Subject: Compact motorised slide for our catalogue

Hello,

We sell automation parts from a catalogue to labs and small assembly shops. They keep asking for a short motorised linear slide that arrives ready to bolt down and plug in. We expect to sell 400 a year.

It must move 30 kg through 120 mm, lying level, at up to 500 mm/s and 0.3 g, and return to a position within ±0.02 mm. The load's centre may sit 40 mm off the table's centre, lengthwise and sideways, and 50 mm above it. Ten million return strokes is a fair life. If the controls fail and it hits the end at full speed and load, nothing may break off; worn parts afterwards are acceptable.

Space is tight: 430 mm long, 105 mm wide and 55 mm from bed to table, with sensors and connectors. One person fits it at arm's length, so 4 kg at most. It works indoors, where small screws get dropped on it. Users must be able to grease it without unbolting it from the bed.

It has to fit what we already sell:
- Beds: two rows of four M5 from below, rows 62 mm apart, 90 mm pitch, and two 4 mm pins 230 mm apart.
- Tooling plates: two rows of four M4, rows 78 mm apart, 16 and 32 mm either side of the middle, with a 4 mm pin in the middle of each row.
- Our 100 W, 200 V servo drive, which stays in the cabinet.
- Leads: M12 S-coded for power, M8 four-pole for the encoder, M8 five-pole for 24 V signals from both ends and home.

Parts and assembly should cost about 900 euros. We are a small machining and assembly works. Tooling is limited to a few thousand euros, shared with other strokes later, and nobody here solders.

Regards,
Purchasing

# The design

**Thrust and speed from 100 W**

I start with the force. The load, the moving parts and the turning parts together act like about 38 kg. At 0.3 g that asks 38 × 2.94 = 112 N. I allow 15 N for friction and 10 N for a preloaded nut, so about 140 N.

A 100 W servo in a 40 mm frame gives 0.32 N m at 3,000 rpm. On a belt, even a 16 mm pulley turns that into only 0.32 / 0.008 = 40 N, so a belt needs a reducer. A ball screw needs none. Its lead is settled from both sides:

- 5 mm lead gives 250 mm/s, which is too slow.
- 20 mm lead gives 0.32 × 2π × 0.85 / 0.020 = 85 N, which is too weak.
- 10 mm lead gives 500 mm/s and 171 N.

I take a 16 × 10 screw. A ground one would be finer, but the cost aim points to a rolled C7 screw. Ordinary play in its nut, about 0.05 mm, would use up the whole ±0.02 mm, so I order the nut preloaded by oversize balls.

**Getting it under 55 mm**

Folding the motor below the body adds at least 40 mm to the height. Folding it alongside makes an 85 mm body 125 mm wide. Both break the envelope, so the motor lies in line with the screw, 25 mm above the bed. The length then adds up: 19 mm of front end, 197 mm for nut, travel and buffers, 69 mm of bearings and coupling, 80.5 mm of motor and 10.5 mm behind it. That makes 376 mm.

One large central rail is the simple guide. But a size 20 block is at least 28 mm high, and with a 28 mm nut above it the stack is 56 mm before there is a floor or a table. Two size 9 rails, 54 mm apart, leave the middle free for the screw. Each carries two long blocks, 40 mm between centres.

With the load at its worst offset, one block takes 74 N of plain weight, 147 N from the lengthwise offset, 109 N from the sideways one, and about 126 N from tilting and twisting under acceleration: 460 N in all. Against a rating of 2.55 kN at 50 km, life is (2.55 / 0.46)³ × 50 = 8,500 km. Ten million returns are 2,400 km.

The tooling plates want holes 78 mm apart, outside the rails. That suggests how to keep dropped screws out. A sliding band would seal better, but needs rollers in the carriage and wears. I fix a cover over the screw instead and let the carriage pass under it. Two wings, 7 mm wide, rise beside the cover to a table face at 49.5 mm, 1.2 mm above its crown. The cover's lips hang into grooves in the carriage with 1.1 mm to spare. The sides stay open.

**The base and what stands on it**

The base is a channel with a section of about 950 mm², 367 mm long. Before pocketing that is 0.94 kg in aluminium and 2.7 kg in steel; steel would take the module past 4 kg. Milled from solid, well over half the bar would become chips. An extrusion die pays because other strokes can share it, so base, carriage and covers are 6063-T6 extrusions, sawn and machined. Both covers use one section. Die casting or moulding would need tools that 400 a year can't carry.

The feet are machined first. Then the seats for rails and both bearing blocks are milled in one set-up, with the base lying on those feet, so that bolting it to a flat bed does not move the rails. Each rail is pushed against a shoulder on its inner side.

The rear bearing block is milled from 6061-T6. It holds two 7001 angular contact bearings back to back, the coupling, and the motor on its 30 mm pilot. The pair takes thrust both ways, so none reaches the motor. A steel gland clamps the outer rings. Bearing widths vary, so its spigot is ground at assembly to the measured depth plus 0.02 mm.

The front end must float: over 206 mm and 40 K, aluminium outgrows the steel screw by about 0.1 mm. A 6000 bearing is fixed on the screw and may slide 0.5 mm toward the floor of its bore.

A jaw coupling without backlash, good for 5 N m, joins the shafts; the motor's peak is 0.95 N m. A window above it admits the key.

**When it runs into the end**

There is 134 mm of travel between buffers, 7 mm beyond each end of the stroke. At 500 mm/s the moving mass holds 38 × 0.5² / 2 = 4.7 J. Each buffer is a polyurethane ring round the screw, 30 × 20 × 8 mm, and the nut meets it squarely. I estimate 2.1 mm of squeeze and 5.9 kN, still to be tested; the metal parts clear each other for 3 mm.

That force must not go into a thin end plate, so the front buffer stands on its own block behind the plate. The force acts 9 mm above the seat and tips the block about its front edge, 6 mm ahead of the screws: 5.9 × 9 / (2 × 6) = 4.4 kN on each M5, against a proof load of 8.2 kN. The end plates are then only caps, 4.5 mm thick at most.

**Sensors and leads**

Three bought slot sensors clamp to a T-slot in the side wall, and one bent flag on the carriage passes through them. Nothing electrical moves. Their leads run in the lower slot to the motor bay. All three harnesses come with their plugs moulded on, and the earth tag is crimped, so nobody solders. The rear plate holds the connectors in D-shaped holes, which stop them turning. The earth lead has its own screw in the base.

**Putting it together**

Nut plates and rails go into the base first. Screw, carriage, gland, bearings, rear block, coupling and motor are built up on the bench and lowered in as one group. With the carriage at the rear, the four nut screws are tightened through the open front. The front block, end plates, plugs, sensors and covers follow.

For greasing, the main cover lifts off after four screws. The nut has a nipple in its flange, and the guide blocks have holes in their end caps. A tooling plate across the wings must come off first. To change the motor, the motor cover and rear plate come off.

**Check against the brief**

- Stroke 120 mm, 500 mm/s: met.
- 30 kg at 0.3 g from the 100 W drive: met, 140 N needed, 170 N rated.
- ±0.02 mm: to be tested.
- Ten million returns: guides calculated at 8,500 km before preload; the whole module is to be tested.
- Size: met. 385.5 mm over the connectors, 93.6 mm over the sensors, 49.5 mm high, where 430, 105 and 55 mm are allowed.
- Mass: met on an estimate of 3.6 kg; the first unit gets weighed.
- Bed, tooling plates, leads and three signals: met but for the pins' fit. Below: M5 in two rows of four, 62 mm apart at 90 mm pitch, and 4 mm pin holes 230 mm apart. On top: M4 in rows 78 mm apart, 16 and 32 mm either side of a 4 mm pin hole. Behind: M12 S, M8 four-pole and M8 five-pole, the last for both limits and home. The pin holes are all round, so one of each pair must become a slot, or their spacing get a tolerance, before release.
- The buyer's servo drive: 200 V and 100 W match the motor. Whether it reads the motor's encoder isn't shown; I must ask for its model and protocol before the motor is ordered.
- Dropped screws: not met. The cover shields the screw and rails from straight above, but there is a 4.5 mm gap in plan between it and each side wall, and small screws can fall in there. A brush strip along each side wall must close that gap and bend aside for the carriage; its drag has to be measured against the 30 N of thrust in hand. How to hold it has to be worked out too, as the carriage passes only 3.5 mm above the wall and 1 mm inside it. Still to be tested are its wear over ten million returns and whether it holds up a screw that the carriage runs into. The sides are also open to dust and fingers, so the machine needs its own guard.
- Greasing on the bed: met.
- Full-speed crash: not met by the sum, and still to be tested. With the load's centre 50 mm up, tilting puts about 4.7 kN × 74.5 / 80 = 4.4 kN on a guide block. With the centre 40 mm to one side as well, twisting pushes that block sideways with 4.7 × 40 / 80 = 2.4 kN. This acts some 4 mm up a rail whose edge is 4.5 mm from its screws, and can add a pull of 2.4 × 4 / 4.5 = 2.1 kN. I expect dented tracks, and the rail screws are too weak: at the rear buffer one M3 stands almost under the lifted block and takes most of these 6.5 kN. In class 8.8 its proof load would be 2.9 kN, so the rail screws are class 12.9, with 4.9 kN. That is still too little: longer, softer buffers must bring the 5.9 kN well below 5.9 × 4.9 / 6.5 = 4.4 kN, even with the motor still pushing. At 3.5 kN, say, an even spring would give by 4.7 / (3.5 / 2 - 0.5) = 3.8 mm, more than the 3 mm that the metal parts clear. So the length and hardness of the rings and the room behind them have to be worked out together; they will use up some of the 44 mm of length still free. The model still has the 8 mm rings and no brush strips, and it can't be released until both are put right.
- 900 euros, and a few thousand for tooling: not costed. The rolled screw, shared dies and single cover section serve them. Prices for bought parts and dies, and the hours of machining and assembly, have to be added up before release.
- No soldering: met.

Two more weak spots stay open. The limit sensors trip about 4 mm before the buffers, but stopping from full speed with the motor's peak thrust of 505 N takes 38 × 0.5² / (2 × 505) = 0.0094 m, or 9.4 mm, so the drive's own travel limits must act first; their settings are still to be worked out. And changing the nut means taking off the front block, whose pins sit flush in blind holes: they need a way to be drawn.

design.py (build123d, millimetres) builds the pieces and their assembly, and ends with product, the parts list, where each made piece names the folder of its shop programs. Its other words: bodies: what moves as one, the first standing still; joins: how the copies of a body hold; joints: a tree, each at 0 in the pose drawn; stops: copies that meet at the end of a range; couples: gears, screws, belts and cables; cables: drawn only; order: each copy with the way it comes from, and how far; show: about six seconds of the product at work; carries: the load of its use; yearly: how many are made in a year; spec: the ratings, loads, sizes and flows of such a product; drives: what moves each axis; tools: tool points with their payload; unit: two parts of one bought reducer or screw. Part 1 of 2:

FILE: design.py
"""Semi-enclosed ball screw module, 85 wide, 120 stroke, with a 100 W servo built in.

x runs from the front face to the motor, y across, z up from the underside.
"""
import math

from build123d import *


# ---- Main sizes
WIDTH = 85
LENGTH = 376
SIDE = WIDTH / 2
AXIS_Z = 25  # screw and motor
STROKE = 120
OVERTRAVEL = 7  # beyond each end of the stroke, up to the buffer
BUFFER_GIVE = 3  # free travel behind each buffer; an unbraked crash at full speed and load (4.7 J) takes 2.1 and 5.9 kN
TO_REAR_STOP = 5
TO_FRONT_STOP = STROKE + 2 * OVERTRAVEL - TO_REAR_STOP
LEAD_IN = 0.5  # chamfer of seats, bores and spigots

# ---- Threads and screws
PITCH = {2: 0.4, 2.5: 0.45, 3: 0.5, 4: 0.7, 5: 0.8}  # ISO coarse
CAP_HEAD = {3: 5.5, 4: 7, 5: 8.5}  # ISO 4762
SUNK_HEAD = {2: 3.8, 2.5: 4.7}  # DIN 7991
KEY = {2: 1.3, 2.5: 1.5, 3: 2.5, 4: 3, 5: 4}
SUNK_RIM = 0.2
M3_CLEAR, M5_CLEAR = 3.4, 5.5
M3_SINK = 6
M3_HEAD_H = 3
DRILL_POINT = 140

# ---- End plates: caps that carry no load of the drive
PLATE_T = 4.5  # at the ridge
RIDGE_Z, LEAN = 8, 3  # the outer face falls back by this angle above and below the ridge
PLATE_LIFT = 0.2  # above the seating face
SHOULDER_Z = 30.5
SHOULDER_R = 2.8
PLATE_CORNER_R = 1
NOTCH_H = 5.6  # lets the nut plates into the sensor slot
NOTCH_R = 1.6
END_SCREWS = [(side * y, z) for side in (-1, 1) for y, z in ((30, 4.7), (38.2, 11.7))]
END_THREAD = 9.5
REST_T, REST_H, REST_HALF = 3, 4.5, 18  # ledge on the rear plate under the motor cover

# ---- Base extrusion
BASE_END = LENGTH - PLATE_T
BASE_L = BASE_END - PLATE_T
WALL_TOP, WALL_IN = 30, 38.2
RIM_Y, RIM_Z = 41.6, 25.8  # the wall steps in above the sensor slot
RIM_STEP_Y, RIM_STEP = 39.6, 0.3
RECESS_Y, RECESS_Z0, RECESS_Z1 = 41.8, 10.7, 19.6
RAMP = 0.6  # height of the slopes at rim and recess
RELIEF_Y, RELIEF_H, RELIEF_RAMP = 22.5, 0.8, 2  # under the middle of the floor
FLOOR_Z = 4
LEDGE_Y, LEDGE_Z = 18, 17
FOOT_SLOT = (6.1, 3.8, 5.8, 1.4, 5.2)  # height, mouth, room, lip, depth; takes toe clamps, or M3 square nuts DIN 562 while the front plate is off
SENSOR_SLOT = (22.7, 2.8, 4.4, 1, 3.4)
WEB_IN, WEB_Z = 38, 25  # the wall thickens behind the sensor slot
SENSOR_Z = SENSOR_SLOT[0]
DIE_R = 0.3
SEAT_Z = 16  # milled in one set-up for the rails and both bearing blocks, with the base on its finished feet
SEAT_PLAY = 0.3  # on the outer side of each rail
POCKET_R = 5.5
BASE_POCKETS = {  # from x, to x, from y, to y, floor
    "front block seat": (-2, 22, -37.6, 37.6, SEAT_Z),
    "bearing block seat": (240, 284, -37.6, 37.6, SEAT_Z),
    "motor bay": (242, LENGTH + 5, -21, 21, FLOOR_Z),
    "step beside the motor": (278, LENGTH + 5, -26, 26, 11),
    "way from the foot slot": (308, 345, -37.6, -10, FLOOR_Z),  # as high as the slot's mouth: the sensor plugs pass it
    "room for the sensor connector": (338, LENGTH + 5, -35, -15, 7.5),
    "room for the motor leads": (318, LENGTH + 5, 16, 36, 11),
}
MOUNT_HOLES = [(29 + 90 * k, side * 31) for k in range(4) for side in (-1, 1)]  # bolted to the machine by M5 from below
MOUNT_THREAD = 9
MOUNT_DOWELS = [(49, 31), (279, 31)]  # in the underside
LOCATING_D, LOCATING_DEPTH = 4, 6  # 4 H7 for ISO 2338 pins, in the base and the wings
BASE_THREAD = 8  # depth of the M3 threads in the ledges
EARTH_AT = (288, 32)  # seat and thread are masked in anodising

# ---- Covers
COVER_HALF = 33.7
CROWN_Z = 48.3
CROWN_EDGE = (24.6, 47.7)
EAVE_START, EAVE_Z, EAVE_R = (25.4, 47.2), 46.4, 1.5
LIP_Z, COVER_WALL = 40.4, 1.4
ROOF_Z, ROOF_HALF = 46, 22  # flat underside
SEAM_X = 254
COVER_GAP = 0.15  # at each milled end
COVER_SCREW_Y = 15.2
FRONT_COVER_X, MAIN_COVER_X, MOTOR_COVER_X = 9.5, 249, 271.5
COVER_HOLE, COVER_SINK_Z = 2.9, 47.7  # where the cone is as wide as the head
COVER_THREAD = 7
LABEL_X, LABEL_L, LABEL_W, LABEL_T = 16.5, 86, 36, 0.15

# ---- Guide: miniature profile rail size 9 with long blocks (MGN9H pattern); the hole pitch is to order
RAIL_Y = 27
RAIL_X, RAIL_L = 18.5, 230
RAIL_W, RAIL_H, RAIL_WAIST = 9, 6.5, 7.4
RAIL_PITCH, RAIL_HOLES = 38, 6
RAIL_HOLE, RAIL_SINK = 3.5, 3.5
RAIL_HOLE_X = [RAIL_PITCH * (k + 0.5) for k in range(RAIL_HOLES)]
GUIDE_W, GUIDE_H, GUIDE_GAP = 20, 10, 2
GUIDE_L, GUIDE_STEEL = 39.9, 29.9
GUIDE_BX, GUIDE_BY, GUIDE_THREAD = 16, 15, 3  # M3 x 3 as sold; the screws stop 0.5 short of the floor
GUIDE_X = 20  # from the carriage's middle
GUIDE_PLAY = 0.1  # the preloaded balls fill it
GUIDE_OIL_D, GUIDE_OIL_Z = 1.2, 8.2  # grease hole in each end cap

# ---- Carriage, about its own middle
CARRIAGE_X, CARRIAGE_L = 200.5, 81
WING_W, WING_Z0, WING_TOP = 7, 33.5, 49.5
WING_Y = SIDE - WING_W / 2
DECK_Z = 39.3
LEG_Y, LEG_Z = 37.2, SEAT_Z + GUIDE_H
KEEL_HALF, KEEL_Z, KEEL_CHAMFER = 16.9, 5.5, 3  # pilots between the guide blocks
HUMP_HALF, HUMP_Z = 31, 44  # the cover's lips run in the grooves beside it
FLANGE_X = -34.5  # floor of the recess in the front, on which the nut's flange seats
FORK_HALF = 17  # of that recess, and of the fork that passes round the bearing block
MOUTH_HALF = 21  # the fork widens to pass the block's shoulders while the buffer gives
NUT_SEAT_D = 28.2  # the nut finds the screw's axis before its flange is tightened from the base's open front
LOAD_HOLE_X, LOAD_THREAD = (-32, -16, 16, 32), 8
GUIDE_SCREWS = [(end * GUIDE_X + a * GUIDE_BX / 2, side * RAIL_Y + b * GUIDE_BY / 2) for side in (-1, 1) for end in (-1, 1) for a in (-1, 1) for b in (-1, 1)]
GUIDE_SCREW_Z = 35.5

# ---- Ball screw 16 x 10
SCREW_D, LEAD, BALL_D = 16, 10, 3.2
THREAD_START, THREAD_END = 16, 222.5
FLOAT_JOURNAL_L = 11
JOURNAL_L, JOURNAL_THREAD = 25.5, 7.5  # ends in M12 x 1
DRIVE_D, DRIVE_L = 10, 11
NUT_D, NUT_L = 28, 47
NUT_FLANGE_D, NUT_FLANGE_T, NUT_FLANGE_W, NUT_FLANGE_H = 48, 10, 32, 40
NUT_SCREWS = [(a * 11, b * 15.5) for a in (-1, 1) for b in (-1, 1)]
NUT_THREAD = 7.5
NUT_X = CARRIAGE_X + FLANGE_X
FORK_X = FLANGE_X + NUT_L - NUT_FLANGE_T  # the fork's root is flush with the nut's end, and both meet the rear buffer
OIL_D, OIL_THREAD, OIL_WAY = 6, 6.5, 2.5  # the nut's M6 port in the flange's upper flat, reached with the main cover off
NIPPLE_L, NIPPLE_SLOT = 5, 0.8

# ---- Bearings and their fittings
FIXED = (12, 28, 8)  # 7001: bore, outside, width
FLOATING = (10, 26, 8)  # 6000
CLIP_GROOVE_D, CLIP_GROOVE_W, CLIP_T, CLIP_B, CLIP_LUG, CLIP_GAP = 9.6, 1.1, 1, 1.8, 3.3, 2.4  # DIN 471
SPACER_D, SPACER_BORE, SPACER_L = 17, 12.1, 2
SPACER_X = THREAD_END + 2 * FIXED[2]
LOCK_NUT_AF, LOCK_NUT_L, LOCK_NUT_NECK = 19, 7, 1
GLAND_T, GLAND_W, GLAND_H, GLAND_R = 5, 32, 39, 3
GLAND_X = 221  # its flange seats flat on the bearing block here
GLAND_NIP = 0.02  # the spigot is ground to suit the pair of bearings, and clamps their outer rings by this much
GLAND_STOCK = 0.4  # on the spigot until it is fitted: enough for the narrowest pair in the deepest seat
GLAND_SPIGOT_D, GLAND_SPIGOT_L = 27.9, THREAD_END - GLAND_X + GLAND_NIP
RING_CLEAR_D = 23.5  # shoulders touch the outer rings only
GLAND_SCREWS = [(a * 10, b * 16) for a in (-1, 1) for b in (-1, 1)]
BUFFER_D, BUFFER_BORE, BUFFER_L = 30, 20, 8  # polyurethane tube 30 x 5, 95 Shore A
PEG_D, PEG_BORE, PEG_L = 20.6, 17, 3  # a buffer is stretched over this, and stands with its whole face on metal

# ---- Front block: holds the floating bearing and the front buffer
FRONT_BLOCK_X, FRONT_BLOCK_L = 5, 14
FRONT_HALF, FRONT_KEEL_D = 18, 34
FRONT_FOOT_L = 11
FRONT_STEPS = [(27, 27), (35, 22)]  # each foot's steps, for its screw and its dowel: out to y, top
FLOAT_DEPTH = 11.5  # leaves the outer ring 0.5 to slide toward the floor
FRONT_FOOT_SCREWS = [(11, side * 22.5) for side in (-1, 1)]
FRONT_FOOT_THREAD = 10.2
FRONT_DOWELS = [(10, side * 30.5) for side in (-1, 1)]

# ---- Bearing block: holds the thrust bearings, the coupling and the motor
NOSE_X = GLAND_X
BODY_X, MOTOR_X = 247, 285
NOSE_HALF, BODY_HALF, BLOCK_Z0 = 16, 20, 4.5
FOOT_X, FOOT_END, FOOT_Y, FOOT_TOP = 249, 277, 37, 23
FOOT_SCREWS = [(x, side * RAIL_Y) for side in (-1, 1) for x in (253.5, (FOOT_X + FOOT_END) / 2, 272.5)]
FOOT_SINK = 3.2
RUN_OUT_R = 8  # of the reliefs that the guide blocks enter while the buffer gives
DOWELS = [((FOOT_X + FOOT_END) / 2, side * 33.5) for side in (-1, 1)]
DOWEL_D, DOWEL_L, DOWEL_DEPTH = 4, 12, 6
DOWEL_PRESS, DOWEL_SLIP = 0.02, 0.03  # tight in the base, free in the blocks
CAVITY_D, CAVITY_X = 28, 241.5
GLAND_SCREW_X = 241
WINDOW_X, WINDOW_L, WINDOW_W, WINDOW_Z = 265, 32, 24, 31  # for the coupling's key

# ---- Coupling 25 x 34
COUPLING_X = THREAD_END + JOURNAL_L
COUPLING_D, HUB_L, JAW_GAP, JAW_BORE, SPIDER_BORE = 25, 11, 12, 13, 8.6
CLAMP_OFFSET, CLAMP_SEAT, SLIT = 8.5, 3.5, 1

# ---- Servo motor, 40 mm frame: pilot 30, four M4 on a 46 circle, shaft 8 x 25
FRAME, MOTOR_L, MOTOR_FLANGE, ENCODER_AT = 40, 80.5, 5, 54
PILOT_D, PILOT_L, PILOT_SEAT = 30, 2.5, 3
MOTOR_PCD, MOTOR_THREAD = 46, 8.2
MOTOR_SCREWS = [(a * MOTOR_PCD / 2 * math.cos(math.pi / 4), b * MOTOR_PCD / 2 * math.sin(math.pi / 4)) for a in (-1, 1) for b in (-1, 1)]
SHAFT_D, SHAFT_L, SHAFT_INSIDE = 8, 25, 20

# ---- The motor's two keyed sockets on its far side, and their latching plugs
SOCKET_H, SOCKET_RIM, SOCKET_DEPTH, SOCKET_KEY = 3, 1.5, 2.5, 2
POWER_PLUG = dict(at=15, rise=5, way=1, length=16, width=12, height=8, lead=5)  # from the flange, over the axis, way of the lead along x
ENCODER_PLUG = dict(at=60, rise=-9, way=-1, length=12, width=8, height=6.5, lead=3.5)
PLUG_NOSE = 3
LATCH_W, LATCH_T, LATCH_GAP, LATCH_ROOT, LATCH_CATCH, LATCH_TIP, BARB = 4, 0.8, 0.5, 4, 1, 2.7, 0.4

# ---- Sensors and flag
SENSOR_X = (72, 188, 204.5)  # front limit, home, rear limit
SENSOR_T, SENSOR_W, SENSOR_UP, SENSOR_DOWN = 4.4, 8.6, 10, 5.5
PRONG, PRONG_L = 2.4, 6
EAR_L, EAR_H, EAR_T, EAR_PITCH = 16.2, 4.6, 2, 11.6
PLUG_T, PLUG_W, PLUG_L = 3.4, 8, 8.7
TONGUE = (2.6, 6.4, 3)
NUT_PLATE_L, NUT_PLATE_W, NUT_PLATE_T, NUT_PLATE_R = 16, 4, 2, 1
FLAG_T, FLAG_R = 1.2, 0.6
FLAG_BAR_L, FLAG_BAR_H, FLAG_BAR_R = 19.4, 4.2, 0.6
FLAG_Z, FLAG_PITCH, FLAG_HOLE, FLAG_THREAD = 45.4, 14, 2.2, 4
BLADE_W, BLADE_TOP, BLADE_TIP = 6.6, 42.6, 27.7
BLADE_OUT = (SENSOR_W + FLAG_T) / 2  # its outer face, from the wing

# ---- Panel plugs in the rear plate, IEC 61076-2; each is moulded on its lead and keyed by a flat in a D-hole
M12 = dict(thread=12, flat=11.2, front=14, flange=15, flange_t=2.5, boot=11, tail=14, nut=15, nut_t=2.5, spot=18, pins=5.8, pin=1.5)
M8 = dict(thread=8, flat=7.2, front=10.5, flange=10, flange_t=2, boot=8, tail=12, nut=10, nut_t=2.5, spot=12.5, pins=3.4, pin=1)
M8_SPLITTER = {**M8, "front": 12, "boot": 9, "tail": 22}  # the three sensor leads are spliced in its moulding
POWER_AT, ENCODER_PLUG_AT, SENSOR_PLUG_AT = (29, 22), (24, 39), (-28.5, 15)
PANEL = [(*POWER_AT, M12, 3.1), (*ENCODER_PLUG_AT, M8, 2.4), (*SENSOR_PLUG_AT, M8, 3.7)]  # y, z, size, plate left under the spot face
PANEL_PLAY, PANEL_CORNER_R = 0.1, 1.3
TAG_D, TAG_T, TAG_NECK, TAG_L, TAG_BARREL = 5.6, 0.8, 5, 14, 3.6
WASHER_D, WASHER_BORE, WASHER_T, WASHER_GAP = 5.6, 3.1, 1, 0.4  # DIN 7980 M3, pressed flat on the earth tag

LOW = (Align.CENTER, Align.CENTER, Align.MIN)
HIGH = (Align.CENTER, Align.CENTER, Align.MAX)
FROM_X = (Align.MIN, Align.CENTER, Align.MIN)


def facing(origin, normal):
    """A place whose z points out of a face."""
    return Plane(origin, z_dir=normal).location


def core_d(d):
    """Tap drill."""
    return round(d - PITCH[d], 2)


def core_depth(d, thread):
    """Full-diameter depth of the tap drill."""
    return thread + 2 * PITCH[d]


def point_length(d):
    return d / 2 / math.tan(math.radians(DRILL_POINT / 2))


def turned(*profile):
    """A solid of revolution about z, from (radius, z) corners."""
    with BuildPart() as body:
        with BuildSketch(Plane.XZ):
            Polygon(*profile, align=None)
        revolve(axis=Axis.Z)
    return body.part


def tapped_hole(d, thread):
    """The room of a blind tapped hole, from z = 0 down."""
    r, deep = core_d(d) / 2, core_depth(d, thread)
    return turned((0, 0), (0, -deep - point_length(2 * r)), (r, -deep), (r, -thread), (d / 2, -thread), (d / 2, 0))


def seat(d, depth, lead=LEAD_IN):
    """The room of a flat-bottomed bore with its lead-in, from z = 0 down."""
    return turned((0, 0), (0, -depth), (d / 2, -depth), (d / 2, -lead), (d / 2 + lead, 0))


def dowel_hole(d, depth):
    """The room of a blind hole reamed to depth, with the drilled end below it."""
    r = round(d) / 2 - 0.1
    return turned((0, 0), (0, -depth - 1 - point_length(2 * r)), (r, -depth - 1), (r, -depth), (d / 2, -depth), (d / 2, -0.3), (d / 2 + 0.3, 0))


def peg():
    """The seat of a buffer, standing on z = 0."""
    r = PEG_D / 2
    return turned((0, 0), (r, 0), (r, PEG_L - LEAD_IN), (r - LEAD_IN, PEG_L), (0, PEG_L))


def both_sides(half):
    """Closes a half outline, which runs upward on the +y side, by its mirror image."""
    return [*half, *[(-y, z) for y, z in reversed(half)]]


def corners(sketch, *points):
    """The vertices of a sketch at these (y, z), on either side."""
    return [v for v in sketch.vertices() if any(math.dist((abs(v.X), v.Y), p) < 0.01 for p in points)]


def t_slot(z, mouth, room, lip, depth):
    lower = [(SIDE, -mouth / 2), (SIDE - lip, -mouth / 2), (SIDE - lip, -room / 2), (SIDE - depth, -room / 2)]
    return [(y, z + h) for y, h in lower] + [(y, z - h) for y, h in reversed(lower)]


def base_section(stock=0):
    """As finished; with stock under the feet and on their edges, as extruded."""
    mouth, *foot_slot = t_slot(*FOOT_SLOT)
    half = [(RELIEF_Y - RELIEF_RAMP, RELIEF_H), (RELIEF_Y + stock * RELIEF_RAMP / RELIEF_H, -stock), (SIDE + stock, -stock), (SIDE + stock, mouth[1]), *foot_slot,
            (SIDE, RECESS_Z0), (RECESS_Y, RECESS_Z0 + RAMP), (RECESS_Y, RECESS_Z1 - RAMP), (SIDE, RECESS_Z1), *t_slot(*SENSOR_SLOT),
            (SIDE, RIM_Z), (RIM_Y, RIM_Z + RAMP), (RIM_Y, WALL_TOP), (RIM_STEP_Y, WALL_TOP), (RIM_STEP_Y - RIM_STEP, WALL_TOP - RIM_STEP),
            (WALL_IN, WALL_TOP - RIM_STEP), (WALL_IN, WEB_Z + RAMP), (WEB_IN, WEB_Z), (WEB_IN, LEDGE_Z), (LEDGE_Y, LEDGE_Z), (LEDGE_Y, FLOOR_Z)]
    with BuildSketch() as section:
        Polygon(*both_sides(half), align=None)
        fillet([v for v in section.vertices() if stock or v not in corners(section, *half[1:4])], DIE_R)
    return section.sketch


def make_base():
    with BuildPart() as base:
        with BuildSketch(Plane.YZ.offset(PLATE_T)):
            add(base_section())
        extrude(amount=BASE_L)
        with Locations(*[(0, side * (RAIL_Y + SEAT_PLAY / 2), SEAT_Z) for side in (-1, 1)]):  # rail seats, with the datum shoulder inside
            Box(BODY_X + POCKET_R, RAIL_W + SEAT_PLAY, WALL_TOP, align=FROM_X, mode=Mode.SUBTRACT)
        for x0, x1, y0, y1, floor in BASE_POCKETS.values():
            with BuildSketch(Plane.XY.offset(floor)):
                with Locations(((x0 + x1) / 2, (y0 + y1) / 2)):
                    RectangleRounded(x1 - x0, y1 - y0, POCKET_R)
            extrude(amount=WALL_TOP, mode=Mode.SUBTRACT)
        with Locations(*[(RAIL_X + x, side * RAIL_Y, SEAT_Z) for x in RAIL_HOLE_X for side in (-1, 1)], *[(x, y, SEAT_Z) for x, y in FOOT_SCREWS], (*EARTH_AT, LEDGE_Z)):
            add(tapped_hole(3, BASE_THREAD), mode=Mode.SUBTRACT)
        with Locations(*[(x, y, SEAT_Z) for x, y in FRONT_FOOT_SCREWS]):
            add(tapped_hole(5, FRONT_FOOT_THREAD), mode=Mode.SUBTRACT)
        with Locations(*[(x, y, SEAT_Z) for x, y in DOWELS + FRONT_DOWELS]):
            add(dowel_hole(DOWEL_D - DOWEL_PRESS, DOWEL_DEPTH), mode=Mode.SUBTRACT)
        with Locations(*[facing((x, y, 0), (0, 0, -1)) for x, y in MOUNT_DOWELS]):
            add(dowel_hole(LOCATING_D, LOCATING_DEPTH), mode=Mode.SUBTRACT)
        with Locations(*[facing((x, y, 0), (0, 0, -1)) for x, y in MOUNT_HOLES]):
            add(tapped_hole(5, MOUNT_THREAD), mode=Mode.SUBTRACT)
        with Locations(*[facing((x, y, z), (way, 0, 0)) for x, way in ((PLATE_T, -1), (BASE_END, 1)) for y, z in END_SCREWS]):
            add(tapped_hole(3, END_THREAD), mode=Mode.SUBTRACT)
    return base.part


def crowned(lower):
    """A sketch with the covers' top over the half outline given, which runs from the middle to the side."""
    half = [*lower, (COVER_HALF, EAVE_Z), EAVE_START, CROWN_EDGE]
    with BuildSketch() as outline:
        with BuildLine():
            Polyline(*[(-y, z) for y, z in reversed(half)], *half)
            ThreePointArc(CROWN_EDGE, (0, CROWN_Z), (-CROWN_EDGE[0], CROWN_EDGE[1]))
        make_face()
        fillet(corners(outline, (COVER_HALF, EAVE_Z)), EAVE_R)
    return outline.sketch


def cover_section():
    inside = COVER_HALF - COVER_WALL
    with BuildSketch() as section:
        add(crowned([(ROOF_HALF, ROOF_Z), (inside, EAVE_Z - COVER_WALL), (inside, LIP_Z), (COVER_HALF, LIP_Z)]))
        fillet(corners(section, (inside, EAVE_Z - COVER_WALL), (inside, LIP_Z), (COVER_HALF, LIP_Z)), 0.5)
    return section.sketch


def cover(start, end, screws):
    r, head = COVER_HOLE / 2, SUNK_HEAD[2.5] / 2
    with BuildPart() as lid:
        with BuildSketch(Plane.YZ.offset(COVER_GAP)):
            add(cover_section())
        extrude(amount=end - start - 2 * COVER_GAP)
        with Locations(*[(x - start, side * COVER_SCREW_Y, COVER_SINK_Z) for x in screws for side in (-1, 1)]):
            add(turned((0, 1), (0, -3), (r, -3), (r, r - head), (head + 1, 1)), mode=Mode.SUBTRACT)
    return lid.part


def make_main_cover():
    return cover(PLATE_T, SEAM_X, (FRONT_COVER_X, MAIN_COVER_X))


def make_motor_cover():
    return cover(SEAM_X, BASE_END, (MOTOR_COVER_X,))


def plate_outline():
    floor = SIDE - SENSOR_SLOT[4]
    notch = [(floor, SENSOR_Z - NOTCH_H / 2), (floor, SENSOR_Z + NOTCH_H / 2)]
    with BuildSketch() as outline:
        add(crowned([(RELIEF_Y - RELIEF_RAMP, RELIEF_H + PLATE_LIFT), (RELIEF_Y, PLATE_LIFT), (SIDE, PLATE_LIFT), (SIDE, notch[0][1]), *notch,
                     (SIDE, notch[1][1]), (SIDE, SHOULDER_Z), (COVER_HALF, SHOULDER_Z)]))
        fillet(corners(outline, *notch), NOTCH_R)
        fillet(corners(outline, (COVER_HALF, SHOULDER_Z)), SHOULDER_R)
        fillet(corners(outline, (SIDE, SHOULDER_Z)), PLATE_CORNER_R)
    return outline.sketch


def plate_t(z):
    return PLATE_T - abs(z - RIDGE_Z) * math.tan(math.radians(LEAN))


def end_plate():
    """Its inner face lies on x = 0."""
    with BuildPart() as plate:
        with BuildSketch(Plane.YZ):
            add(plate_outline())
        extrude(amount=PLATE_T)
        with BuildSketch(Plane.XZ):
            for z in (0, WING_TOP):
                Polygon((PLATE_T, RIDGE_Z), (PLATE_T, z), (plate_t(z), z), align=None)
        extrude(amount=WIDTH, both=True, mode=Mode.SUBTRACT)
        with Locations(*[facing((PLATE_T, y, z), (1, 0, 0)) for y, z in END_SCREWS]):
            CounterBoreHole(M3_CLEAR / 2, M3_SINK / 2, M3_HEAD_H, PLATE_T)
    return plate.part


def make_front_plate():
    return end_plate()


def flatted(d, across):
    """A circle with a flat on its lower side."""
    with BuildSketch() as section:
        Circle(d / 2)
        with Locations((0, d / 2 - across)):
            Rectangle(d, d, align=(Align.CENTER, Align.MAX), mode=Mode.SUBTRACT)
    return section.sketch


def panel_hole(size):
    with BuildSketch() as hole:
        add(flatted(size["thread"] + 2 * PANEL_PLAY, size["flat"] + 2 * PANEL_PLAY))
        fillet(hole.vertices().group_by(Axis.Y)[0], PANEL_CORNER_R)
    return hole.sketch


def make_rear_plate():
    with BuildPart() as plate:
        add(end_plate())
        with BuildSketch(Plane.YZ):
            with Locations((0, ROOF_Z - REST_H / 2)):
                RectangleRounded(2 * REST_HALF, REST_H, 1)
        extrude(amount=-REST_T)
        for y, z, size, thickness in PANEL:
            with BuildSketch(Plane.YZ):
                with Locations((y, z)):
                    add(panel_hole(size))
            extrude(amount=PLATE_T, mode=Mode.SUBTRACT)
            with Locations(facing((thickness, y, z), (1, 0, 0))):  # spot face for the nut; the power connector's is left bare, for earth
                Cylinder(size["spot"] / 2, PLATE_T, align=LOW, mode=Mode.SUBTRACT)
    return plate.part


def front_block_section():
    """Feet and keel, up to the roof."""
    with BuildSketch() as section:
        with Locations((0, SEAT_Z)):
            Rectangle(2 * FRONT_STEPS[-1][0], ROOF_Z - SEAT_Z, align=(Align.CENTER, Align.MIN))
        with Locations((0, AXIS_Z)):
            Circle(FRONT_KEEL_D / 2)
        fillet([v for v in section.vertices() if abs(v.X) < FRONT_HALF and abs(v.Y - SEAT_Z) < 0.01], POCKET_R)
    return section.sketch


def make_front_block():
    """Its front face lies on x = 0."""
    inner = FRONT_HALF
    with BuildPart() as block:
        with BuildSketch(Plane.YZ):
            add(front_block_section())
        extrude(amount=FRONT_BLOCK_L)
        with BuildSketch(Plane.YZ):  # the steps of the feet
            for outer, top in FRONT_STEPS:
                with Locations((inner, top)):
                    Rectangle(SIDE, ROOF_Z, align=(Align.MIN, Align.MIN))
                inner = outer
            mirror(about=Plane.YZ)
        extrude(amount=FRONT_BLOCK_L, mode=Mode.SUBTRACT)
        with Locations(*[(FRONT_FOOT_L, side * (FRONT_HALF + SIDE / 2), 0) for side in (-1, 1)]):  # the feet stop short of the rails
            Box(FRONT_BLOCK_L, SIDE, ROOF_Z, align=FROM_X, mode=Mode.SUBTRACT)
        with Locations(facing((FRONT_BLOCK_L, 0, AXIS_Z), (1, 0, 0))):
            add(peg())
        with Locations(facing((0, 0, AXIS_Z), (-1, 0, 0))):  # 26 H7 for bearing 6000, which may slide
            add(seat(FLOATING[1], FLOAT_DEPTH), mode=Mode.SUBTRACT)
            Hole(PEG_BORE / 2)
        with Locations(*[(x - FRONT_BLOCK_X, y, FRONT_STEPS[0][1]) for x, y in FRONT_FOOT_SCREWS]):
            Hole(M5_CLEAR / 2)
        with Locations(*[(x - FRONT_BLOCK_X, y, FRONT_STEPS[1][1]) for x, y in FRONT_DOWELS]):
            add(seat(DOWEL_D + DOWEL_SLIP, FRONT_STEPS[1][1] - SEAT_Z, 0.3), mode=Mode.SUBTRACT)
        with Locations(*[(FRONT_COVER_X - FRONT_BLOCK_X, side * COVER_SCREW_Y, ROOF_Z) for side in (-1, 1)]):
            add(tapped_hole(2.5, COVER_THREAD), mode=Mode.SUBTRACT)
    return block.part


def carriage_section(stock=0):
    """As finished; with stock on wing tops, block seats and keel, as extruded."""
    keel, inner = KEEL_HALF + stock, SIDE - WING_W
    half = [(keel, KEEL_Z), (keel, LEG_Z - stock), (LEG_Y, LEG_Z - stock), (LEG_Y, WING_Z0), (SIDE, WING_Z0), (SIDE, WING_TOP + stock),
            (inner, WING_TOP + stock), (inner, DECK_Z), (HUMP_HALF, DECK_Z), (HUMP_HALF, HUMP_Z)]
    with BuildSketch() as section:
        Polygon(*both_sides(half), align=None)
        chamfer(corners(section, half[0]), KEEL_CHAMFER + stock)
        fillet(corners(section, half[3], half[4], half[7], half[8], half[9]), 0.4)
    return section.sketch


def make_carriage():
    with BuildPart() as carriage:
        with BuildSketch(Plane.YZ):
            add(carriage_section())
        extrude(amount=CARRIAGE_L / 2, both=True)
        with Locations((FORK_X, 0, 0), (FLANGE_X - CARRIAGE_L, 0, 0)):
            Box(CARRIAGE_L, 2 * FORK_HALF, WING_TOP, align=FROM_X, mode=Mode.SUBTRACT)
        with Locations((CARRIAGE_L / 2 - BUFFER_GIVE, 0, 0)):
            Box(BUFFER_GIVE, 2 * MOUTH_HALF, WING_TOP, align=FROM_X, mode=Mode.SUBTRACT)
        with Locations(facing((FLANGE_X, 0, AXIS_Z), (-1, 0, 0))):
            add(seat(NUT_SEAT_D, CARRIAGE_L), mode=Mode.SUBTRACT)
        with Locations(*[facing((FLANGE_X, y, AXIS_Z + z), (-1, 0, 0)) for y, z in NUT_SCREWS]):
            add(tapped_hole(4, NUT_THREAD), mode=Mode.SUBTRACT)
        with Locations(*[(x, y, WING_TOP) for x, y in GUIDE_SCREWS]):  # the outer counterbores scallop the wings
            CounterBoreHole(M3_CLEAR / 2, M3_SINK / 2, WING_TOP - GUIDE_SCREW_Z, WING_TOP - LEG_Z)
        with BuildSketch(Plane.XY.offset(GUIDE_SCREW_Z)):  # the inner ones open into the fork
            with Locations(*[(x, 0) for x in {x for x, y in GUIDE_SCREWS if x > FORK_X}]):
                Rectangle(M3_SINK, 2 * RAIL_Y - GUIDE_BY)
        extrude(amount=WING_TOP, mode=Mode.SUBTRACT)
        with Locations(*[(x, side * WING_Y, WING_TOP) for x in LOAD_HOLE_X for side in (-1, 1)]):
            add(tapped_hole(4, LOAD_THREAD), mode=Mode.SUBTRACT)
        with Locations(*[(0, side * WING_Y, WING_TOP) for side in (-1, 1)]):
            add(dowel_hole(LOCATING_D, LOCATING_DEPTH), mode=Mode.SUBTRACT)
        with Locations(*[facing((end * FLAG_PITCH / 2, -SIDE, FLAG_Z), (0, -1, 0)) for end in (-1, 1)]):
            add(tapped_hole(2, FLAG_THREAD), mode=Mode.SUBTRACT)
    return carriage.part


def make_bearing_block():
    """About the foot of its motor face."""
    with BuildPart() as block:
        with Locations((BODY_X - MOTOR_X, 0, BLOCK_Z0)):
            Box(MOTOR_X - BODY_X, 2 * BODY_HALF, ROOF_Z - BLOCK_Z0, align=FROM_X)
        with Locations((NOSE_X - MOTOR_X, 0, BLOCK_Z0)):
            Box(BODY_X - NOSE_X, 2 * NOSE_HALF, ROOF_Z - BLOCK_Z0, align=FROM_X)
        with Locations((FOOT_X - MOTOR_X, 0, SEAT_Z)):
            Box(FOOT_END - FOOT_X, 2 * FOOT_Y, FOOT_TOP - SEAT_Z, align=FROM_X)
        with BuildSketch(Plane.YZ.offset(BODY_X - MOTOR_X)):
            with Locations(*[(side * (NOSE_HALF + RUN_OUT_R), LEG_Z / 2) for side in (-1, 1)]):
                SlotCenterToCenter(LEG_Z, 2 * RUN_OUT_R, rotation=90)
        extrude(amount=FOOT_X - BODY_X, mode=Mode.SUBTRACT)
        with Locations(facing((NOSE_X - MOTOR_X, 0, AXIS_Z), (-1, 0, 0))):  # 28 H7 for two bearings 7001
            add(seat(FIXED[1], SPACER_X - NOSE_X), mode=Mode.SUBTRACT)
        with Locations(facing((0, 0, AXIS_Z), (1, 0, 0))):  # 30 H7 for the motor's pilot
            add(seat(PILOT_D, PILOT_SEAT, 0.3), mode=Mode.SUBTRACT)
            Hole(CAVITY_D / 2, MOTOR_X - CAVITY_X)
            Hole(RING_CLEAR_D / 2)
        with Locations(*[facing((0, y, AXIS_Z + z), (1, 0, 0)) for y, z in GLAND_SCREWS]):
            CounterBoreHole(M3_CLEAR / 2, M3_SINK / 2, MOTOR_X - GLAND_SCREW_X)
        with Locations(*[facing((0, y, AXIS_Z + z), (1, 0, 0)) for y, z in MOTOR_SCREWS]):
            add(tapped_hole(4, MOTOR_THREAD), mode=Mode.SUBTRACT)
        with BuildSketch(Plane.XY.offset(WINDOW_Z)):
            with Locations((WINDOW_X - MOTOR_X, 0)):
                RectangleRounded(WINDOW_L, WINDOW_W, POCKET_R)
        extrude(amount=ROOF_Z, mode=Mode.SUBTRACT)
        with Locations(*[(x - MOTOR_X, y, FOOT_TOP) for x, y in FOOT_SCREWS]):
            CounterBoreHole(M3_CLEAR / 2, M3_SINK / 2, FOOT_SINK, FOOT_TOP - SEAT_Z)
        with Locations(*[facing((x - MOTOR_X, y, SEAT_Z), (0, 0, -1)) for x, y in DOWELS]):
            add(seat(DOWEL_D + DOWEL_SLIP, FOOT_TOP - SEAT_Z, 0.3), mode=Mode.SUBTRACT)
        with Locations(*[(x - MOTOR_X, side * COVER_SCREW_Y, ROOF_Z) for x in (MAIN_COVER_X, MOTOR_COVER_X) for side in (-1, 1)]):
            add(tapped_hole(2.5, COVER_THREAD), mode=Mode.SUBTRACT)
    return block.part


def make_gland():
    """Its face toward the bearing block lies on z = 0, the spigot above."""
    with BuildPart() as gland:
        with BuildSketch():
            RectangleRounded(GLAND_W, GLAND_H, GLAND_R)
        extrude(amount=-GLAND_T)
        Cylinder(GLAND_SPIGOT_D / 2, GLAND_SPIGOT_L, align=LOW)
        chamfer(gland.edges().group_by(Axis.Z)[-1], 0.3)
        Cylinder(RING_CLEAR_D / 2, GLAND_SPIGOT_L, align=LOW, mode=Mode.SUBTRACT)
        with Locations(facing((0, 0, -GLAND_T), (0, 0, -1))):
            add(peg())
        Hole(PEG_BORE / 2)
        with Locations(*GLAND_SCREWS):
            Hole(3 / 2)
    return gland.part


def make_spacer():
    with BuildPart() as spacer:
        Cylinder(SPACER_D / 2, SPACER_L, align=LOW)
        Hole(SPACER_BORE / 2)
        chamfer(spacer.edges().filter_by(GeomType.CIRCLE).group_by(Axis.Z)[-1], 0.3)
    return spacer.part


def make_buffer():
    with BuildPart() as buffer:
        Cylinder(BUFFER_D / 2, BUFFER_L, align=LOW)
        Hole(BUFFER_BORE / 2)
    return buffer.part


def make_flag():
    """Its bar lies on the wing at y = 0."""
    bar_foot, under, inner = FLAG_Z - FLAG_BAR_H / 2, BLADE_TOP - FLAG_T, FLAG_T - BLADE_OUT
    with BuildPart() as flag:
        with BuildSketch(Plane.XZ):
            with Locations((0, FLAG_Z)):
                RectangleRounded(FLAG_BAR_L, FLAG_BAR_H, FLAG_BAR_R)
                with GridLocations(FLAG_PITCH, 0, 2, 1):
                    Circle(FLAG_HOLE / 2, mode=Mode.SUBTRACT)
        extrude(amount=FLAG_T)
        with BuildSketch(Plane.YZ) as blade:
            Polygon((0, bar_foot), (-FLAG_T, bar_foot), (-FLAG_T, BLADE_TOP), (-BLADE_OUT, BLADE_TOP), (-BLADE_OUT, BLADE_TIP), (inner, BLADE_TIP), (inner, under), (0, under), align=None)
            fillet(corners(blade, (FLAG_T, BLADE_TOP), (-inner, under)), FLAG_R)
            fillet(corners(blade, (BLADE_OUT, BLADE_TOP), (0, under)), FLAG_R + FLAG_T)
        extrude(amount=BLADE_W / 2, both=True)
    return flag.part


def make_nut_plate():
    with BuildPart() as plate:
        with BuildSketch():
            RectangleRounded(NUT_PLATE_L, NUT_PLATE_W, NUT_PLATE_R)
        extrude(amount=NUT_PLATE_T)
        with GridLocations(EAR_PITCH, 0, 2, 1):
            Hole(2 / 2)
    return plate.part


# ---- Bought parts; round ones lie along z


def rail_section(play=0):
    w, n, h = RAIL_W / 2 + play, RAIL_WAIST / 2 + play, RAIL_H
    with BuildSketch() as section:
        Polygon(*both_sides([(w, 0), (w, 0.45 * h), (n, 0.58 * h), (n, 0.68 * h), (w, 0.8 * h), (w, 0.95 * h + play), (w - 0.05 * h, h + play)]), align=None)
    return section.sketch


def make_rail():
    with BuildPart() as rail:
        with BuildSketch(Plane.YZ):
            add(rail_section())
        extrude(amount=RAIL_L)
        with Locations(*[(x, 0, RAIL_H) for x in RAIL_HOLE_X]):
            CounterBoreHole(RAIL_HOLE / 2, M3_SINK / 2, RAIL_SINK)
    return rail.part


def make_guide_block():
    with BuildPart() as block:
        with BuildSketch(Plane.YZ) as section:
            with Locations((0, (GUIDE_H + GUIDE_GAP) / 2)):
                Rectangle(GUIDE_W, GUIDE_H - GUIDE_GAP)
            chamfer(section.vertices(), 0.3)
            add(rail_section(GUIDE_PLAY), mode=Mode.SUBTRACT)
        extrude(amount=GUIDE_STEEL / 2, both=True)
        with Locations((0, 0, GUIDE_H)):
            with GridLocations(GUIDE_BX, GUIDE_BY, 2, 2):
                Hole(3 / 2, GUIDE_THREAD)
    return block.part


def make_end_seals():
    """The two end caps of a block, with their wipers."""
    with BuildPart() as cap:
        with BuildSketch(Plane.YZ.offset(GUIDE_STEEL / 2)):
            with Locations((0, (GUIDE_H + GUIDE_GAP) / 2)):
                RectangleRounded(GUIDE_W - 0.6, GUIDE_H - GUIDE_GAP - 0.4, 0.5)
            add(rail_section(GUIDE_PLAY), mode=Mode.SUBTRACT)
        extrude(amount=(GUIDE_L - GUIDE_STEEL) / 2)
        with Locations(facing((GUIDE_L / 2, 0, GUIDE_OIL_Z), (1, 0, 0))):
            CounterSinkHole(GUIDE_OIL_D / 2, GUIDE_OIL_D)
        mirror(about=Plane.YZ)
    return cap.part


def make_ball_screw():
    """The thread runs from z = 0 to the thrust shoulder; the drive end is above."""
    r, k, j, b, top = SCREW_D / 2, FLOATING[0] / 2, FIXED[0] / 2, DRIVE_D / 2, THREAD_END - THREAD_START
    groove, relief, neck = -FLOATING[2], top + JOURNAL_L - JOURNAL_THREAD, top + JOURNAL_L
    with BuildPart() as track:  # one turn of the ball track
        with BuildLine():
            path = Helix(LEAD, LEAD, r)
        with BuildSketch(Plane.XZ):
            with Locations((r + 0.2, 0)):
                Circle(BALL_D / 2)
        sweep(path=path, is_frenet=True)
    with BuildPart() as screw:
        with BuildSketch(Plane.XZ):
            Polygon((0, -FLOAT_JOURNAL_L), (k - LEAD_IN, -FLOAT_JOURNAL_L), (k, LEAD_IN - FLOAT_JOURNAL_L), (k, groove - CLIP_GROOVE_W),
                    (CLIP_GROOVE_D / 2, groove - CLIP_GROOVE_W), (CLIP_GROOVE_D / 2, groove), (k, groove), (k, 0), (r - LEAD_IN, 0), (r, LEAD_IN),
                    (r, top - LEAD_IN), (r - LEAD_IN, top), (j, top), (j, relief - 1.5), (j - 0.7, relief - 1.5), (j - 0.7, relief), (j, relief),
                    (j, neck - LEAD_IN), (j - LEAD_IN, neck), (b, neck), (b, neck + DRIVE_L - LEAD_IN), (b - LEAD_IN, neck + DRIVE_L), (0, neck + DRIVE_L), align=None)
        revolve(axis=Axis.Z)
        for turn in range(int(top // LEAD)):  # whole turns; the rolled track runs out at both shoulders
            with Locations(Location((0, 0, top % LEAD / 2 + turn * LEAD), (0, 0, 30))):
                add(track.part, mode=Mode.SUBTRACT)
    return screw.part


def make_ball_nut():
    """Its flange seats on z = 0, the body below."""
    body = NUT_L - NUT_FLANGE_T
    with BuildPart() as nut:
        with BuildSketch():
            Circle(NUT_FLANGE_D / 2)
            Rectangle(NUT_FLANGE_W, NUT_FLANGE_H, mode=Mode.INTERSECT)
            with Locations(*NUT_SCREWS):
                Circle(4.5 / 2, mode=Mode.SUBTRACT)
        extrude(amount=NUT_FLANGE_T)
        Cylinder(NUT_D / 2 - 0.01, body, align=HIGH)
        chamfer(nut.edges().group_by(Axis.Z)[0], LEAD_IN)
        Hole(SCREW_D / 2)
        with Locations((0, 0, NUT_FLANGE_T), (0, 0, -body)):  # seats of the wipers
            Cylinder(SCREW_D / 2 + 2.5, 2, mode=Mode.SUBTRACT)
        with Locations(facing((0, NUT_FLANGE_H / 2, NUT_FLANGE_T / 2), (0, 1, 0))):
            CounterBoreHole(OIL_WAY / 2, OIL_D / 2, OIL_THREAD, NUT_FLANGE_H / 2)
    return nut.part


def race(bore, outside):
    """Radius at which a bearing's inner ring ends."""
    return bore / 2 + 0.16 * (outside - bore)


def inner_ring(bore, outside, width):
    r = bore / 2
    return turned((r, 0.3), (r + 0.3, 0), (race(bore, outside), 0), (race(bore, outside), width), (r + 0.3, width), (r, width - 0.3))


def outer_ring(bore, outside, width):
    """With its cage and seals, which lie back from the faces."""
    r, seal, land = outside / 2, race(bore, outside) + 0.1, outside / 2 - 0.16 * (outside - bore)
    return turned((seal, 0.4), (land, 0.4), (land, 0), (r - 0.3, 0), (r, 0.3), (r, width - 0.3), (r - 0.3, width), (land, width), (land, width - 0.4), (seal, width - 0.4))


def make_thrust_inner_ring():
    return inner_ring(*FIXED)


def make_thrust_outer_ring():
    return outer_ring(*FIXED)


def make_floating_inner_ring():
    return inner_ring(*FLOATING)


def make_floating_outer_ring():
    return outer_ring(*FLOATING)


def make_circlip():
    r = CLIP_GROOVE_D / 2
    with BuildPart() as ring:
        with BuildSketch():
            with Locations((0, 0.2 * CLIP_B)):
                Circle(r + 0.8 * CLIP_B)
            with Locations((0, -0.6 * r)):
                Rectangle(CLIP_GAP + 6, r + CLIP_LUG, align=(Align.CENTER, Align.MAX))
            Circle(r + CLIP_LUG, mode=Mode.INTERSECT)
            Circle(r, mode=Mode.SUBTRACT)
            Rectangle(CLIP_GAP, 3 * r, align=(Align.CENTER, Align.MAX), mode=Mode.SUBTRACT)
            with Locations((-2.7, -6), (2.7, -6)):  # for the pliers
                Circle(0.75, mode=Mode.SUBTRACT)
        extrude(amount=CLIP_T)
    return ring.part


LOCK_SCREW_AT = (LOCK_NUT_L + LOCK_NUT_NECK) / 2


def make_lock_nut():
    with BuildPart() as nut:
        Cylinder(SPACER_D / 2, LOCK_NUT_NECK, align=LOW)
        with BuildSketch(Plane.XY.offset(LOCK_NUT_NECK)):
            RegularPolygon(LOCK_NUT_AF / 2, 6, major_radius=False)
        extrude(amount=LOCK_NUT_L - LOCK_NUT_NECK)
        Hole(FIXED[0] / 2)
        with Locations(facing((0, LOCK_NUT_AF / 2, LOCK_SCREW_AT), (0, 1, 0))):
            Hole(3 / 2, LOCK_NUT_AF / 2)
    return nut.part


def sectors(angles, inner):
    """Sectors of 30 degrees, out to the coupling's rim."""
    with BuildSketch() as jaws:
        for angle in angles:
            Polygon((0, 0), *[(COUPLING_D * math.cos(math.radians(a)), COUPLING_D * math.sin(math.radians(a))) for a in (angle - 15, angle + 15)], align=None)
        Circle(COUPLING_D / 2, mode=Mode.INTERSECT)
        Circle(inner / 2, mode=Mode.SUBTRACT)
    return jaws.sketch


def clamp_hub(bore):
    with BuildPart() as hub:
        Cylinder(COUPLING_D / 2, HUB_L, align=LOW)
        chamfer(hub.edges().group_by(Axis.Z)[0], LEAD_IN)
        with BuildSketch(Plane.XY.offset(HUB_L)):
            add(sectors((60, 180, 300), JAW_BORE))
        extrude(amount=JAW_GAP - 1)
        with Locations(facing((0, 0, 0), (0, 0, -1))):
            add(seat(bore, HUB_L), mode=Mode.SUBTRACT)
        Box(COUPLING_D, SLIT, HUB_L, align=FROM_X, mode=Mode.SUBTRACT)
        with Locations(facing((CLAMP_OFFSET, COUPLING_D / 2, HUB_L / 2), (0, 1, 0))):
            CounterBoreHole(M3_CLEAR / 2, M3_SINK / 2, COUPLING_D / 2 - CLAMP_SEAT, COUPLING_D / 2)
            Hole(3 / 2)
    return hub.part


def make_screw_hub():
    return clamp_hub(DRIVE_D)


def make_motor_hub():
    return clamp_hub(SHAFT_D)


def make_spider():
    with BuildPart() as spider:
        with BuildSketch():
            add(sectors(range(30, 360, 60), SPIDER_BORE))
            Circle(JAW_BORE / 2 - 0.2)
            Circle(SPIDER_BORE / 2, mode=Mode.SUBTRACT)
        extrude(amount=JAW_GAP)
    return spider.part


def socket_key(size, play=0):
    """The outline that a plug's tongue and its socket share; one corner is cut off."""
    with BuildSketch() as key:
        Rectangle(size["length"] - 2 * (SOCKET_RIM + play), size["width"] - 2 * (SOCKET_RIM + play))
        chamfer(key.vertices().group_by(Axis.X)[-1].sort_by(Axis.Y)[-1], SOCKET_KEY)
    return key.sketch


def socket_place(size):
    """On the motor: z out of the socket, x the way that the lead leaves."""
    return Plane((FRAME / 2 + SOCKET_H, size["rise"], size["at"]), x_dir=(0, 0, size["way"]), z_dir=(1, 0, 0))


def motor_socket(size):
    """Its top lies on z = 0; the latch's groove is on the upper side."""
    with BuildPart() as socket:
        Box(size["length"], size["width"], SOCKET_H + 1, align=HIGH)
        with BuildSketch():
            add(socket_key(size))
        extrude(amount=-SOCKET_DEPTH, mode=Mode.SUBTRACT)
        with Locations((0, -size["way"] * size["width"] / 2, -LATCH_CATCH)):
            Box(LATCH_W + 1, 2 * LATCH_GAP, SOCKET_H - LATCH_CATCH, align=HIGH, mode=Mode.SUBTRACT)
    return socket.part


def motor_plug(size):
    """It seats on z = 0, with its tongue and latch below."""
    side, height = size["width"] / 2, size["height"]
    arm, back = side + LATCH_GAP, side + LATCH_GAP + LATCH_T
    latch = [(side, LATCH_ROOT), (arm, LATCH_ROOT), (arm, -LATCH_CATCH), (side - BARB, -LATCH_CATCH), (arm, -LATCH_TIP), (back, -LATCH_TIP),
             (back, height), (arm, height), (arm, LATCH_ROOT + LATCH_T), (side, LATCH_ROOT + LATCH_T)]
    with BuildPart() as plug:
        Box(size["length"], size["width"], height, align=LOW)
        chamfer(plug.edges().group_by(Axis.Z)[-1], 0.6)
        with BuildSketch():
            add(socket_key(size, 0.05))
        extrude(amount=0.2 - SOCKET_DEPTH)
        with Locations(facing((size["length"] / 2, 0, height / 2), (1, 0, 0))):
            Cylinder(size["lead"] / 2 + 0.7, PLUG_NOSE, align=LOW)
        with BuildSketch(Plane.YZ):
            Polygon(*[(-size["way"] * y, z) for y, z in latch], align=None)
        extrude(amount=LATCH_W / 2, both=True)
    return plug.part


def make_power_plug():
    return motor_plug(POWER_PLUG)


def make_encoder_plug():
    return motor_plug(ENCODER_PLUG)


def make_motor():
    """Its flange seats on z = 0, the body above."""
    with BuildPart() as motor:
        with BuildSketch():
            RectangleRounded(FRAME, FRAME, 2)
        extrude(amount=ENCODER_AT)
        with BuildSketch(Plane.XY.offset(ENCODER_AT)):
            RectangleRounded(FRAME - 1, FRAME - 1, 2)
        extrude(amount=MOTOR_L - ENCODER_AT)
        chamfer(motor.edges().group_by(Axis.Z)[-1], 1)
        with BuildSketch(Plane.XY.offset(MOTOR_FLANGE)):  # corners cut back for screws and key
            with Locations(*[(math.copysign(FRAME / 2, x), math.copysign(FRAME / 2, y)) for x, y in MOTOR_SCREWS]):
                RectangleRounded(15.6, 15.6, 4)
        extrude(amount=MOTOR_L, mode=Mode.SUBTRACT)
        Cylinder(PILOT_D / 2 - 0.01, PILOT_L, align=HIGH)
        chamfer(motor.edges().group_by(Axis.Z)[0], 0.3)
        with Locations(*MOTOR_SCREWS):
            Hole(4.5 / 2)
        Hole(SHAFT_D / 2 + 0.03, SHAFT_INSIDE + 0.1)
        for size in (POWER_PLUG, ENCODER_PLUG):
            with Locations(socket_place(size)):
                add(motor_socket(size))
    return motor.part


def make_motor_shaft():
    with BuildPart() as shaft:
        with Locations((0, 0, -SHAFT_L)):
            Cylinder(SHAFT_D / 2, SHAFT_L + SHAFT_INSIDE, align=LOW)
        chamfer(shaft.edges().group_by(Axis.Z)[0], LEAD_IN)
    return shaft.part


def make_sensor():
    """Its back lies on the wall at y = 0, its screws at z = 0."""
    r, head = 2.2 / 2, SUNK_HEAD[2] / 2
    with BuildPart() as sensor:
        with Locations((0, -SENSOR_W / 2, -SENSOR_DOWN)):
            Box(SENSOR_T, SENSOR_W, SENSOR_UP + SENSOR_DOWN, align=LOW)
            Box(*TONGUE, align=LOW, mode=Mode.SUBTRACT)
        with Locations((0, -SENSOR_W / 2, SENSOR_UP)):
            Box(SENSOR_T, SENSOR_W - 2 * PRONG, PRONG_L, align=HIGH, mode=Mode.SUBTRACT)
        chamfer(sensor.edges().group_by(Axis.Z)[-1], 0.3)
        with BuildSketch(Plane.XZ):
            RectangleRounded(EAR_L, EAR_H, 1.5)
        extrude(amount=EAR_T)
        with Locations(*[facing((end * EAR_PITCH / 2, -EAR_T, 0), (0, -1, 0)) for end in (-1, 1)]):
            add(turned((0, 0), (0, -EAR_T), (r, -EAR_T), (r, r - head - SUNK_RIM), (head, -SUNK_RIM), (head + 0.05, -SUNK_RIM + 0.05), (head + 0.05, 0)), mode=Mode.SUBTRACT)
    return sensor.part

def make_sensor_plug():
    with BuildPart() as plug:
        with Locations((0, -SENSOR_W / 2, -SENSOR_DOWN)):
            Box(PLUG_T, PLUG_W, PLUG_L, align=HIGH)
            chamfer(plug.edges().filter_by(Axis.Z), 0.3)
            Box(*TONGUE, align=LOW)
    return plug.part


def panel_plug(count, thread, flat, front, flange, flange_t, boot, tail, pins, pin, **_):
    """Fitted from behind: the flange seats on z = 0, the pins point up, and the moulding on the lead is below."""
    mouth = thread / 2 - 1.4
    with BuildPart() as plug:
        with BuildSketch():
            add(flatted(thread, flat))
        extrude(amount=front)
        chamfer(plug.edges().group_by(Axis.Z)[-1], 0.3)
        Cylinder(flange / 2, flange_t, align=HIGH)
        Cylinder(boot / 2, tail, align=HIGH)
        chamfer(plug.edges().group_by(Axis.Z)[0], LEAD_IN)
        with BuildSketch(Plane.XY.offset(front)):
            Circle(mouth)
            with Locations((0, mouth)):  # coding key
                Rectangle(1, 1.2, mode=Mode.SUBTRACT)
            with PolarLocations(pins / 2, count, 90 + 180 / count):
                Circle(pin / 2, mode=Mode.SUBTRACT)
        extrude(amount=-7, mode=Mode.SUBTRACT)
    return plug.part


def make_power_connector():
    return panel_plug(4, **M12)


def make_encoder_connector():
    return panel_plug(4, **M8)


def make_sensor_connector():
    return panel_plug(5, **M8_SPLITTER)


def panel_nut(thread, nut, nut_t, **_):
    with BuildPart() as ring:
        with BuildSketch():
            RegularPolygon(nut / 2, 6, major_radius=False)
            Circle(thread / 2, mode=Mode.SUBTRACT)
        extrude(amount=nut_t)
    return ring.part


def make_m12_panel_nut():
    return panel_nut(**M12)


def make_m8_panel_nut():
    return panel_nut(**M8)


def make_earth_tag():
    with BuildPart() as tag:
        with BuildSketch():
            Circle(TAG_D / 2)
            Rectangle(TAG_NECK + 1, 2.4, align=(Align.MIN, Align.CENTER))
            Circle(3.2 / 2, mode=Mode.SUBTRACT)
        extrude(amount=TAG_T)
        with BuildSketch(Plane.YZ.offset(TAG_NECK)):
            with Locations((0, TAG_BARREL / 2 + 0.1)):
                Circle(TAG_BARREL / 2)
                Circle(0.9, mode=Mode.SUBTRACT)
        extrude(amount=TAG_L - TAG_NECK)
    return tag.part


def make_lock_washer():
    with BuildPart() as washer:
        Cylinder(WASHER_D / 2, WASHER_T, align=LOW)
        Hole(WASHER_BORE / 2)
        Box(WASHER_D, WASHER_GAP, WASHER_T, align=FROM_X, mode=Mode.SUBTRACT)
    return washer.part


def make_grease_nipple():
    with BuildPart() as nipple:
        Cylinder(OIL_D / 2, NIPPLE_L, align=HIGH)
        CounterSinkHole(1, 2)
        Box(OIL_D, NIPPLE_SLOT, NIPPLE_SLOT, align=HIGH, mode=Mode.SUBTRACT)
    return nipple.part


def make_label():
    y, z = CROWN_EDGE
    radius = (y**2 + (CROWN_Z - z) ** 2) / (2 * (CROWN_Z - z))
    with BuildPart() as label:
        with BuildSketch(Plane.YZ):
            with Locations((0, CROWN_Z - radius)):
                Circle(radius + LABEL_T)
                Circle(radius, mode=Mode.SUBTRACT)
            with Locations((0, CROWN_Z)):
                Rectangle(LABEL_W, 4, mode=Mode.INTERSECT)
        extrude(amount=LABEL_L)
    return label.part


def headed_screw(d, length, head, key, key_depth):
    """head: (radius, z) corners from the shank up to the top face."""
    tip = 0.12 * d
    with BuildPart() as screw:
        with BuildSketch(Plane.XZ):
            Polygon((0, -length), (d / 2 - tip, -length), (d / 2, tip - length), *head, (0, head[-1][1]), align=None)
        revolve(axis=Axis.Z)
        with BuildSketch(Plane.XY.offset(head[-1][1])):
            RegularPolygon(key / 2, 6, major_radius=False)
        extrude(amount=-key_depth, mode=Mode.SUBTRACT)
    return screw.part


def cap_screw(d, length):
    r = CAP_HEAD[d] / 2
    return headed_screw(d, length, [(d / 2, 0), (r, 0), (r, 0.9 * d), (0.9 * r, d)], KEY[d], 0.55 * d)


def sunk_screw(d, length):
    r = SUNK_HEAD[d] / 2
    return headed_screw(d, length, [(d / 2, d / 2 - r - SUNK_RIM), (r, -SUNK_RIM), (r, 0)], KEY[d], 0.4 * d)


def make_rail_screw():
    return cap_screw(3, 10)


def make_block_screw():
    return cap_screw(3, 10)


def make_clamp_screw():
    return cap_screw(3, 10)


def make_front_screw():
    return cap_screw(3, 10)


def make_rear_screw():
    return cap_screw(3, 10)


def make_foot_screw():
    return cap_screw(5, 20)


def make_carriage_screw():
    return cap_screw(3, 12)


def make_gland_screw():
    return cap_screw(3, 25)


def make_earth_screw():
    return cap_screw(3, 8)


def make_nut_screw():
    return cap_screw(4, 16)


def make_motor_screw():
    return cap_screw(4, 12)


def make_cover_screw():
    return sunk_screw(2.5, 8)


def make_sensor_screw():
    return sunk_screw(2, 5)


def make_flag_screw():
    return headed_screw(2, 4, [(1, 0), (1.75, 0), (1.75, 0.3), (1.4, 0.9), (0.9, 1.3)], KEY[2], 0.8)


def make_set_screw():
    return headed_screw(3, 3, [(1.5, 0)], 1.5, 1.2)


def make_dowel():
    with BuildPart() as pin:
        Cylinder(DOWEL_D / 2, DOWEL_L, align=LOW)
        chamfer(pin.edges().filter_by(GeomType.CIRCLE), 0.4)
    return pin.part


def rearward(x, y=0, z=AXIS_Z):
    """A place whose z runs toward the motor, with its y up."""
    return Plane((x, y, z), x_dir=(0, 1, 0), z_dir=(1, 0, 0)).location


def forward(x, y=0, z=AXIS_Z):
    """A place whose z runs toward the front, with its y up."""
    return Plane((x, y, z), x_dir=(0, -1, 0), z_dir=(-1, 0, 0)).location


GUIDE_PLACES = [(CARRIAGE_X + end * GUIDE_X, side * RAIL_Y, SEAT_Z) for side in (-1, 1) for end in (-1, 1)]
MOTOR_HUB_X = COUPLING_X + 2 * HUB_L + JAW_GAP
GLAND_FACE = GLAND_X - GLAND_T
FRONT_FACE = FRONT_BLOCK_X + FRONT_BLOCK_L  # under the front buffer

if __name__ == "__main__":
    rail_screw, block_screw, clamp_screw, front_screw = make_rail_screw(), make_block_screw(), make_clamp_screw(), make_front_screw()
    rear_screw, foot_screw, carriage_screw, gland_screw = make_rear_screw(), make_foot_screw(), make_carriage_screw(), make_gland_screw()
    nut_screw, motor_screw, cover_screw, sensor_screw, flag_screw = make_nut_screw(), make_motor_screw(), make_cover_screw(), make_sensor_screw(), make_flag_screw()
    rail, guide_block, end_seals, dowel, buffer = make_rail(), make_guide_block(), make_end_seals(), make_dowel(), make_buffer()
    thrust_inner, thrust_outer = make_thrust_inner_ring(), make_thrust_outer_ring()
    sensor, sensor_plug, nut_plate, m8_nut = make_sensor(), make_sensor_plug(), make_nut_plate(), make_m8_panel_nut()
    assembly = Compound(children=[
        Location((0, 0, 0)) * make_base(),  # Base-1
        Location((PLATE_T, 0, 0), (0, 0, 180)) * make_front_plate(),  # Front plate-1
        Location((BASE_END, 0, 0)) * make_rear_plate(),  # Rear plate-1
        *[forward(M3_HEAD_H, y, z) * front_screw for y, z in END_SCREWS],  # Front screw
        *[rearward(LENGTH - M3_HEAD_H, y, z) * rear_screw for y, z in END_SCREWS],  # Rear screw
        Location((PLATE_T, 0, 0)) * make_main_cover(),  # Main cover-1
        Location((SEAM_X, 0, 0)) * make_motor_cover(),  # Motor cover-1
        *[Location((x, side * COVER_SCREW_Y, COVER_SINK_Z + SUNK_RIM)) * cover_screw for x in (FRONT_COVER_X, MAIN_COVER_X, MOTOR_COVER_X) for side in (-1, 1)],  # Cover screw
        Location((LABEL_X, 0, 0)) * make_label(),  # Label-1
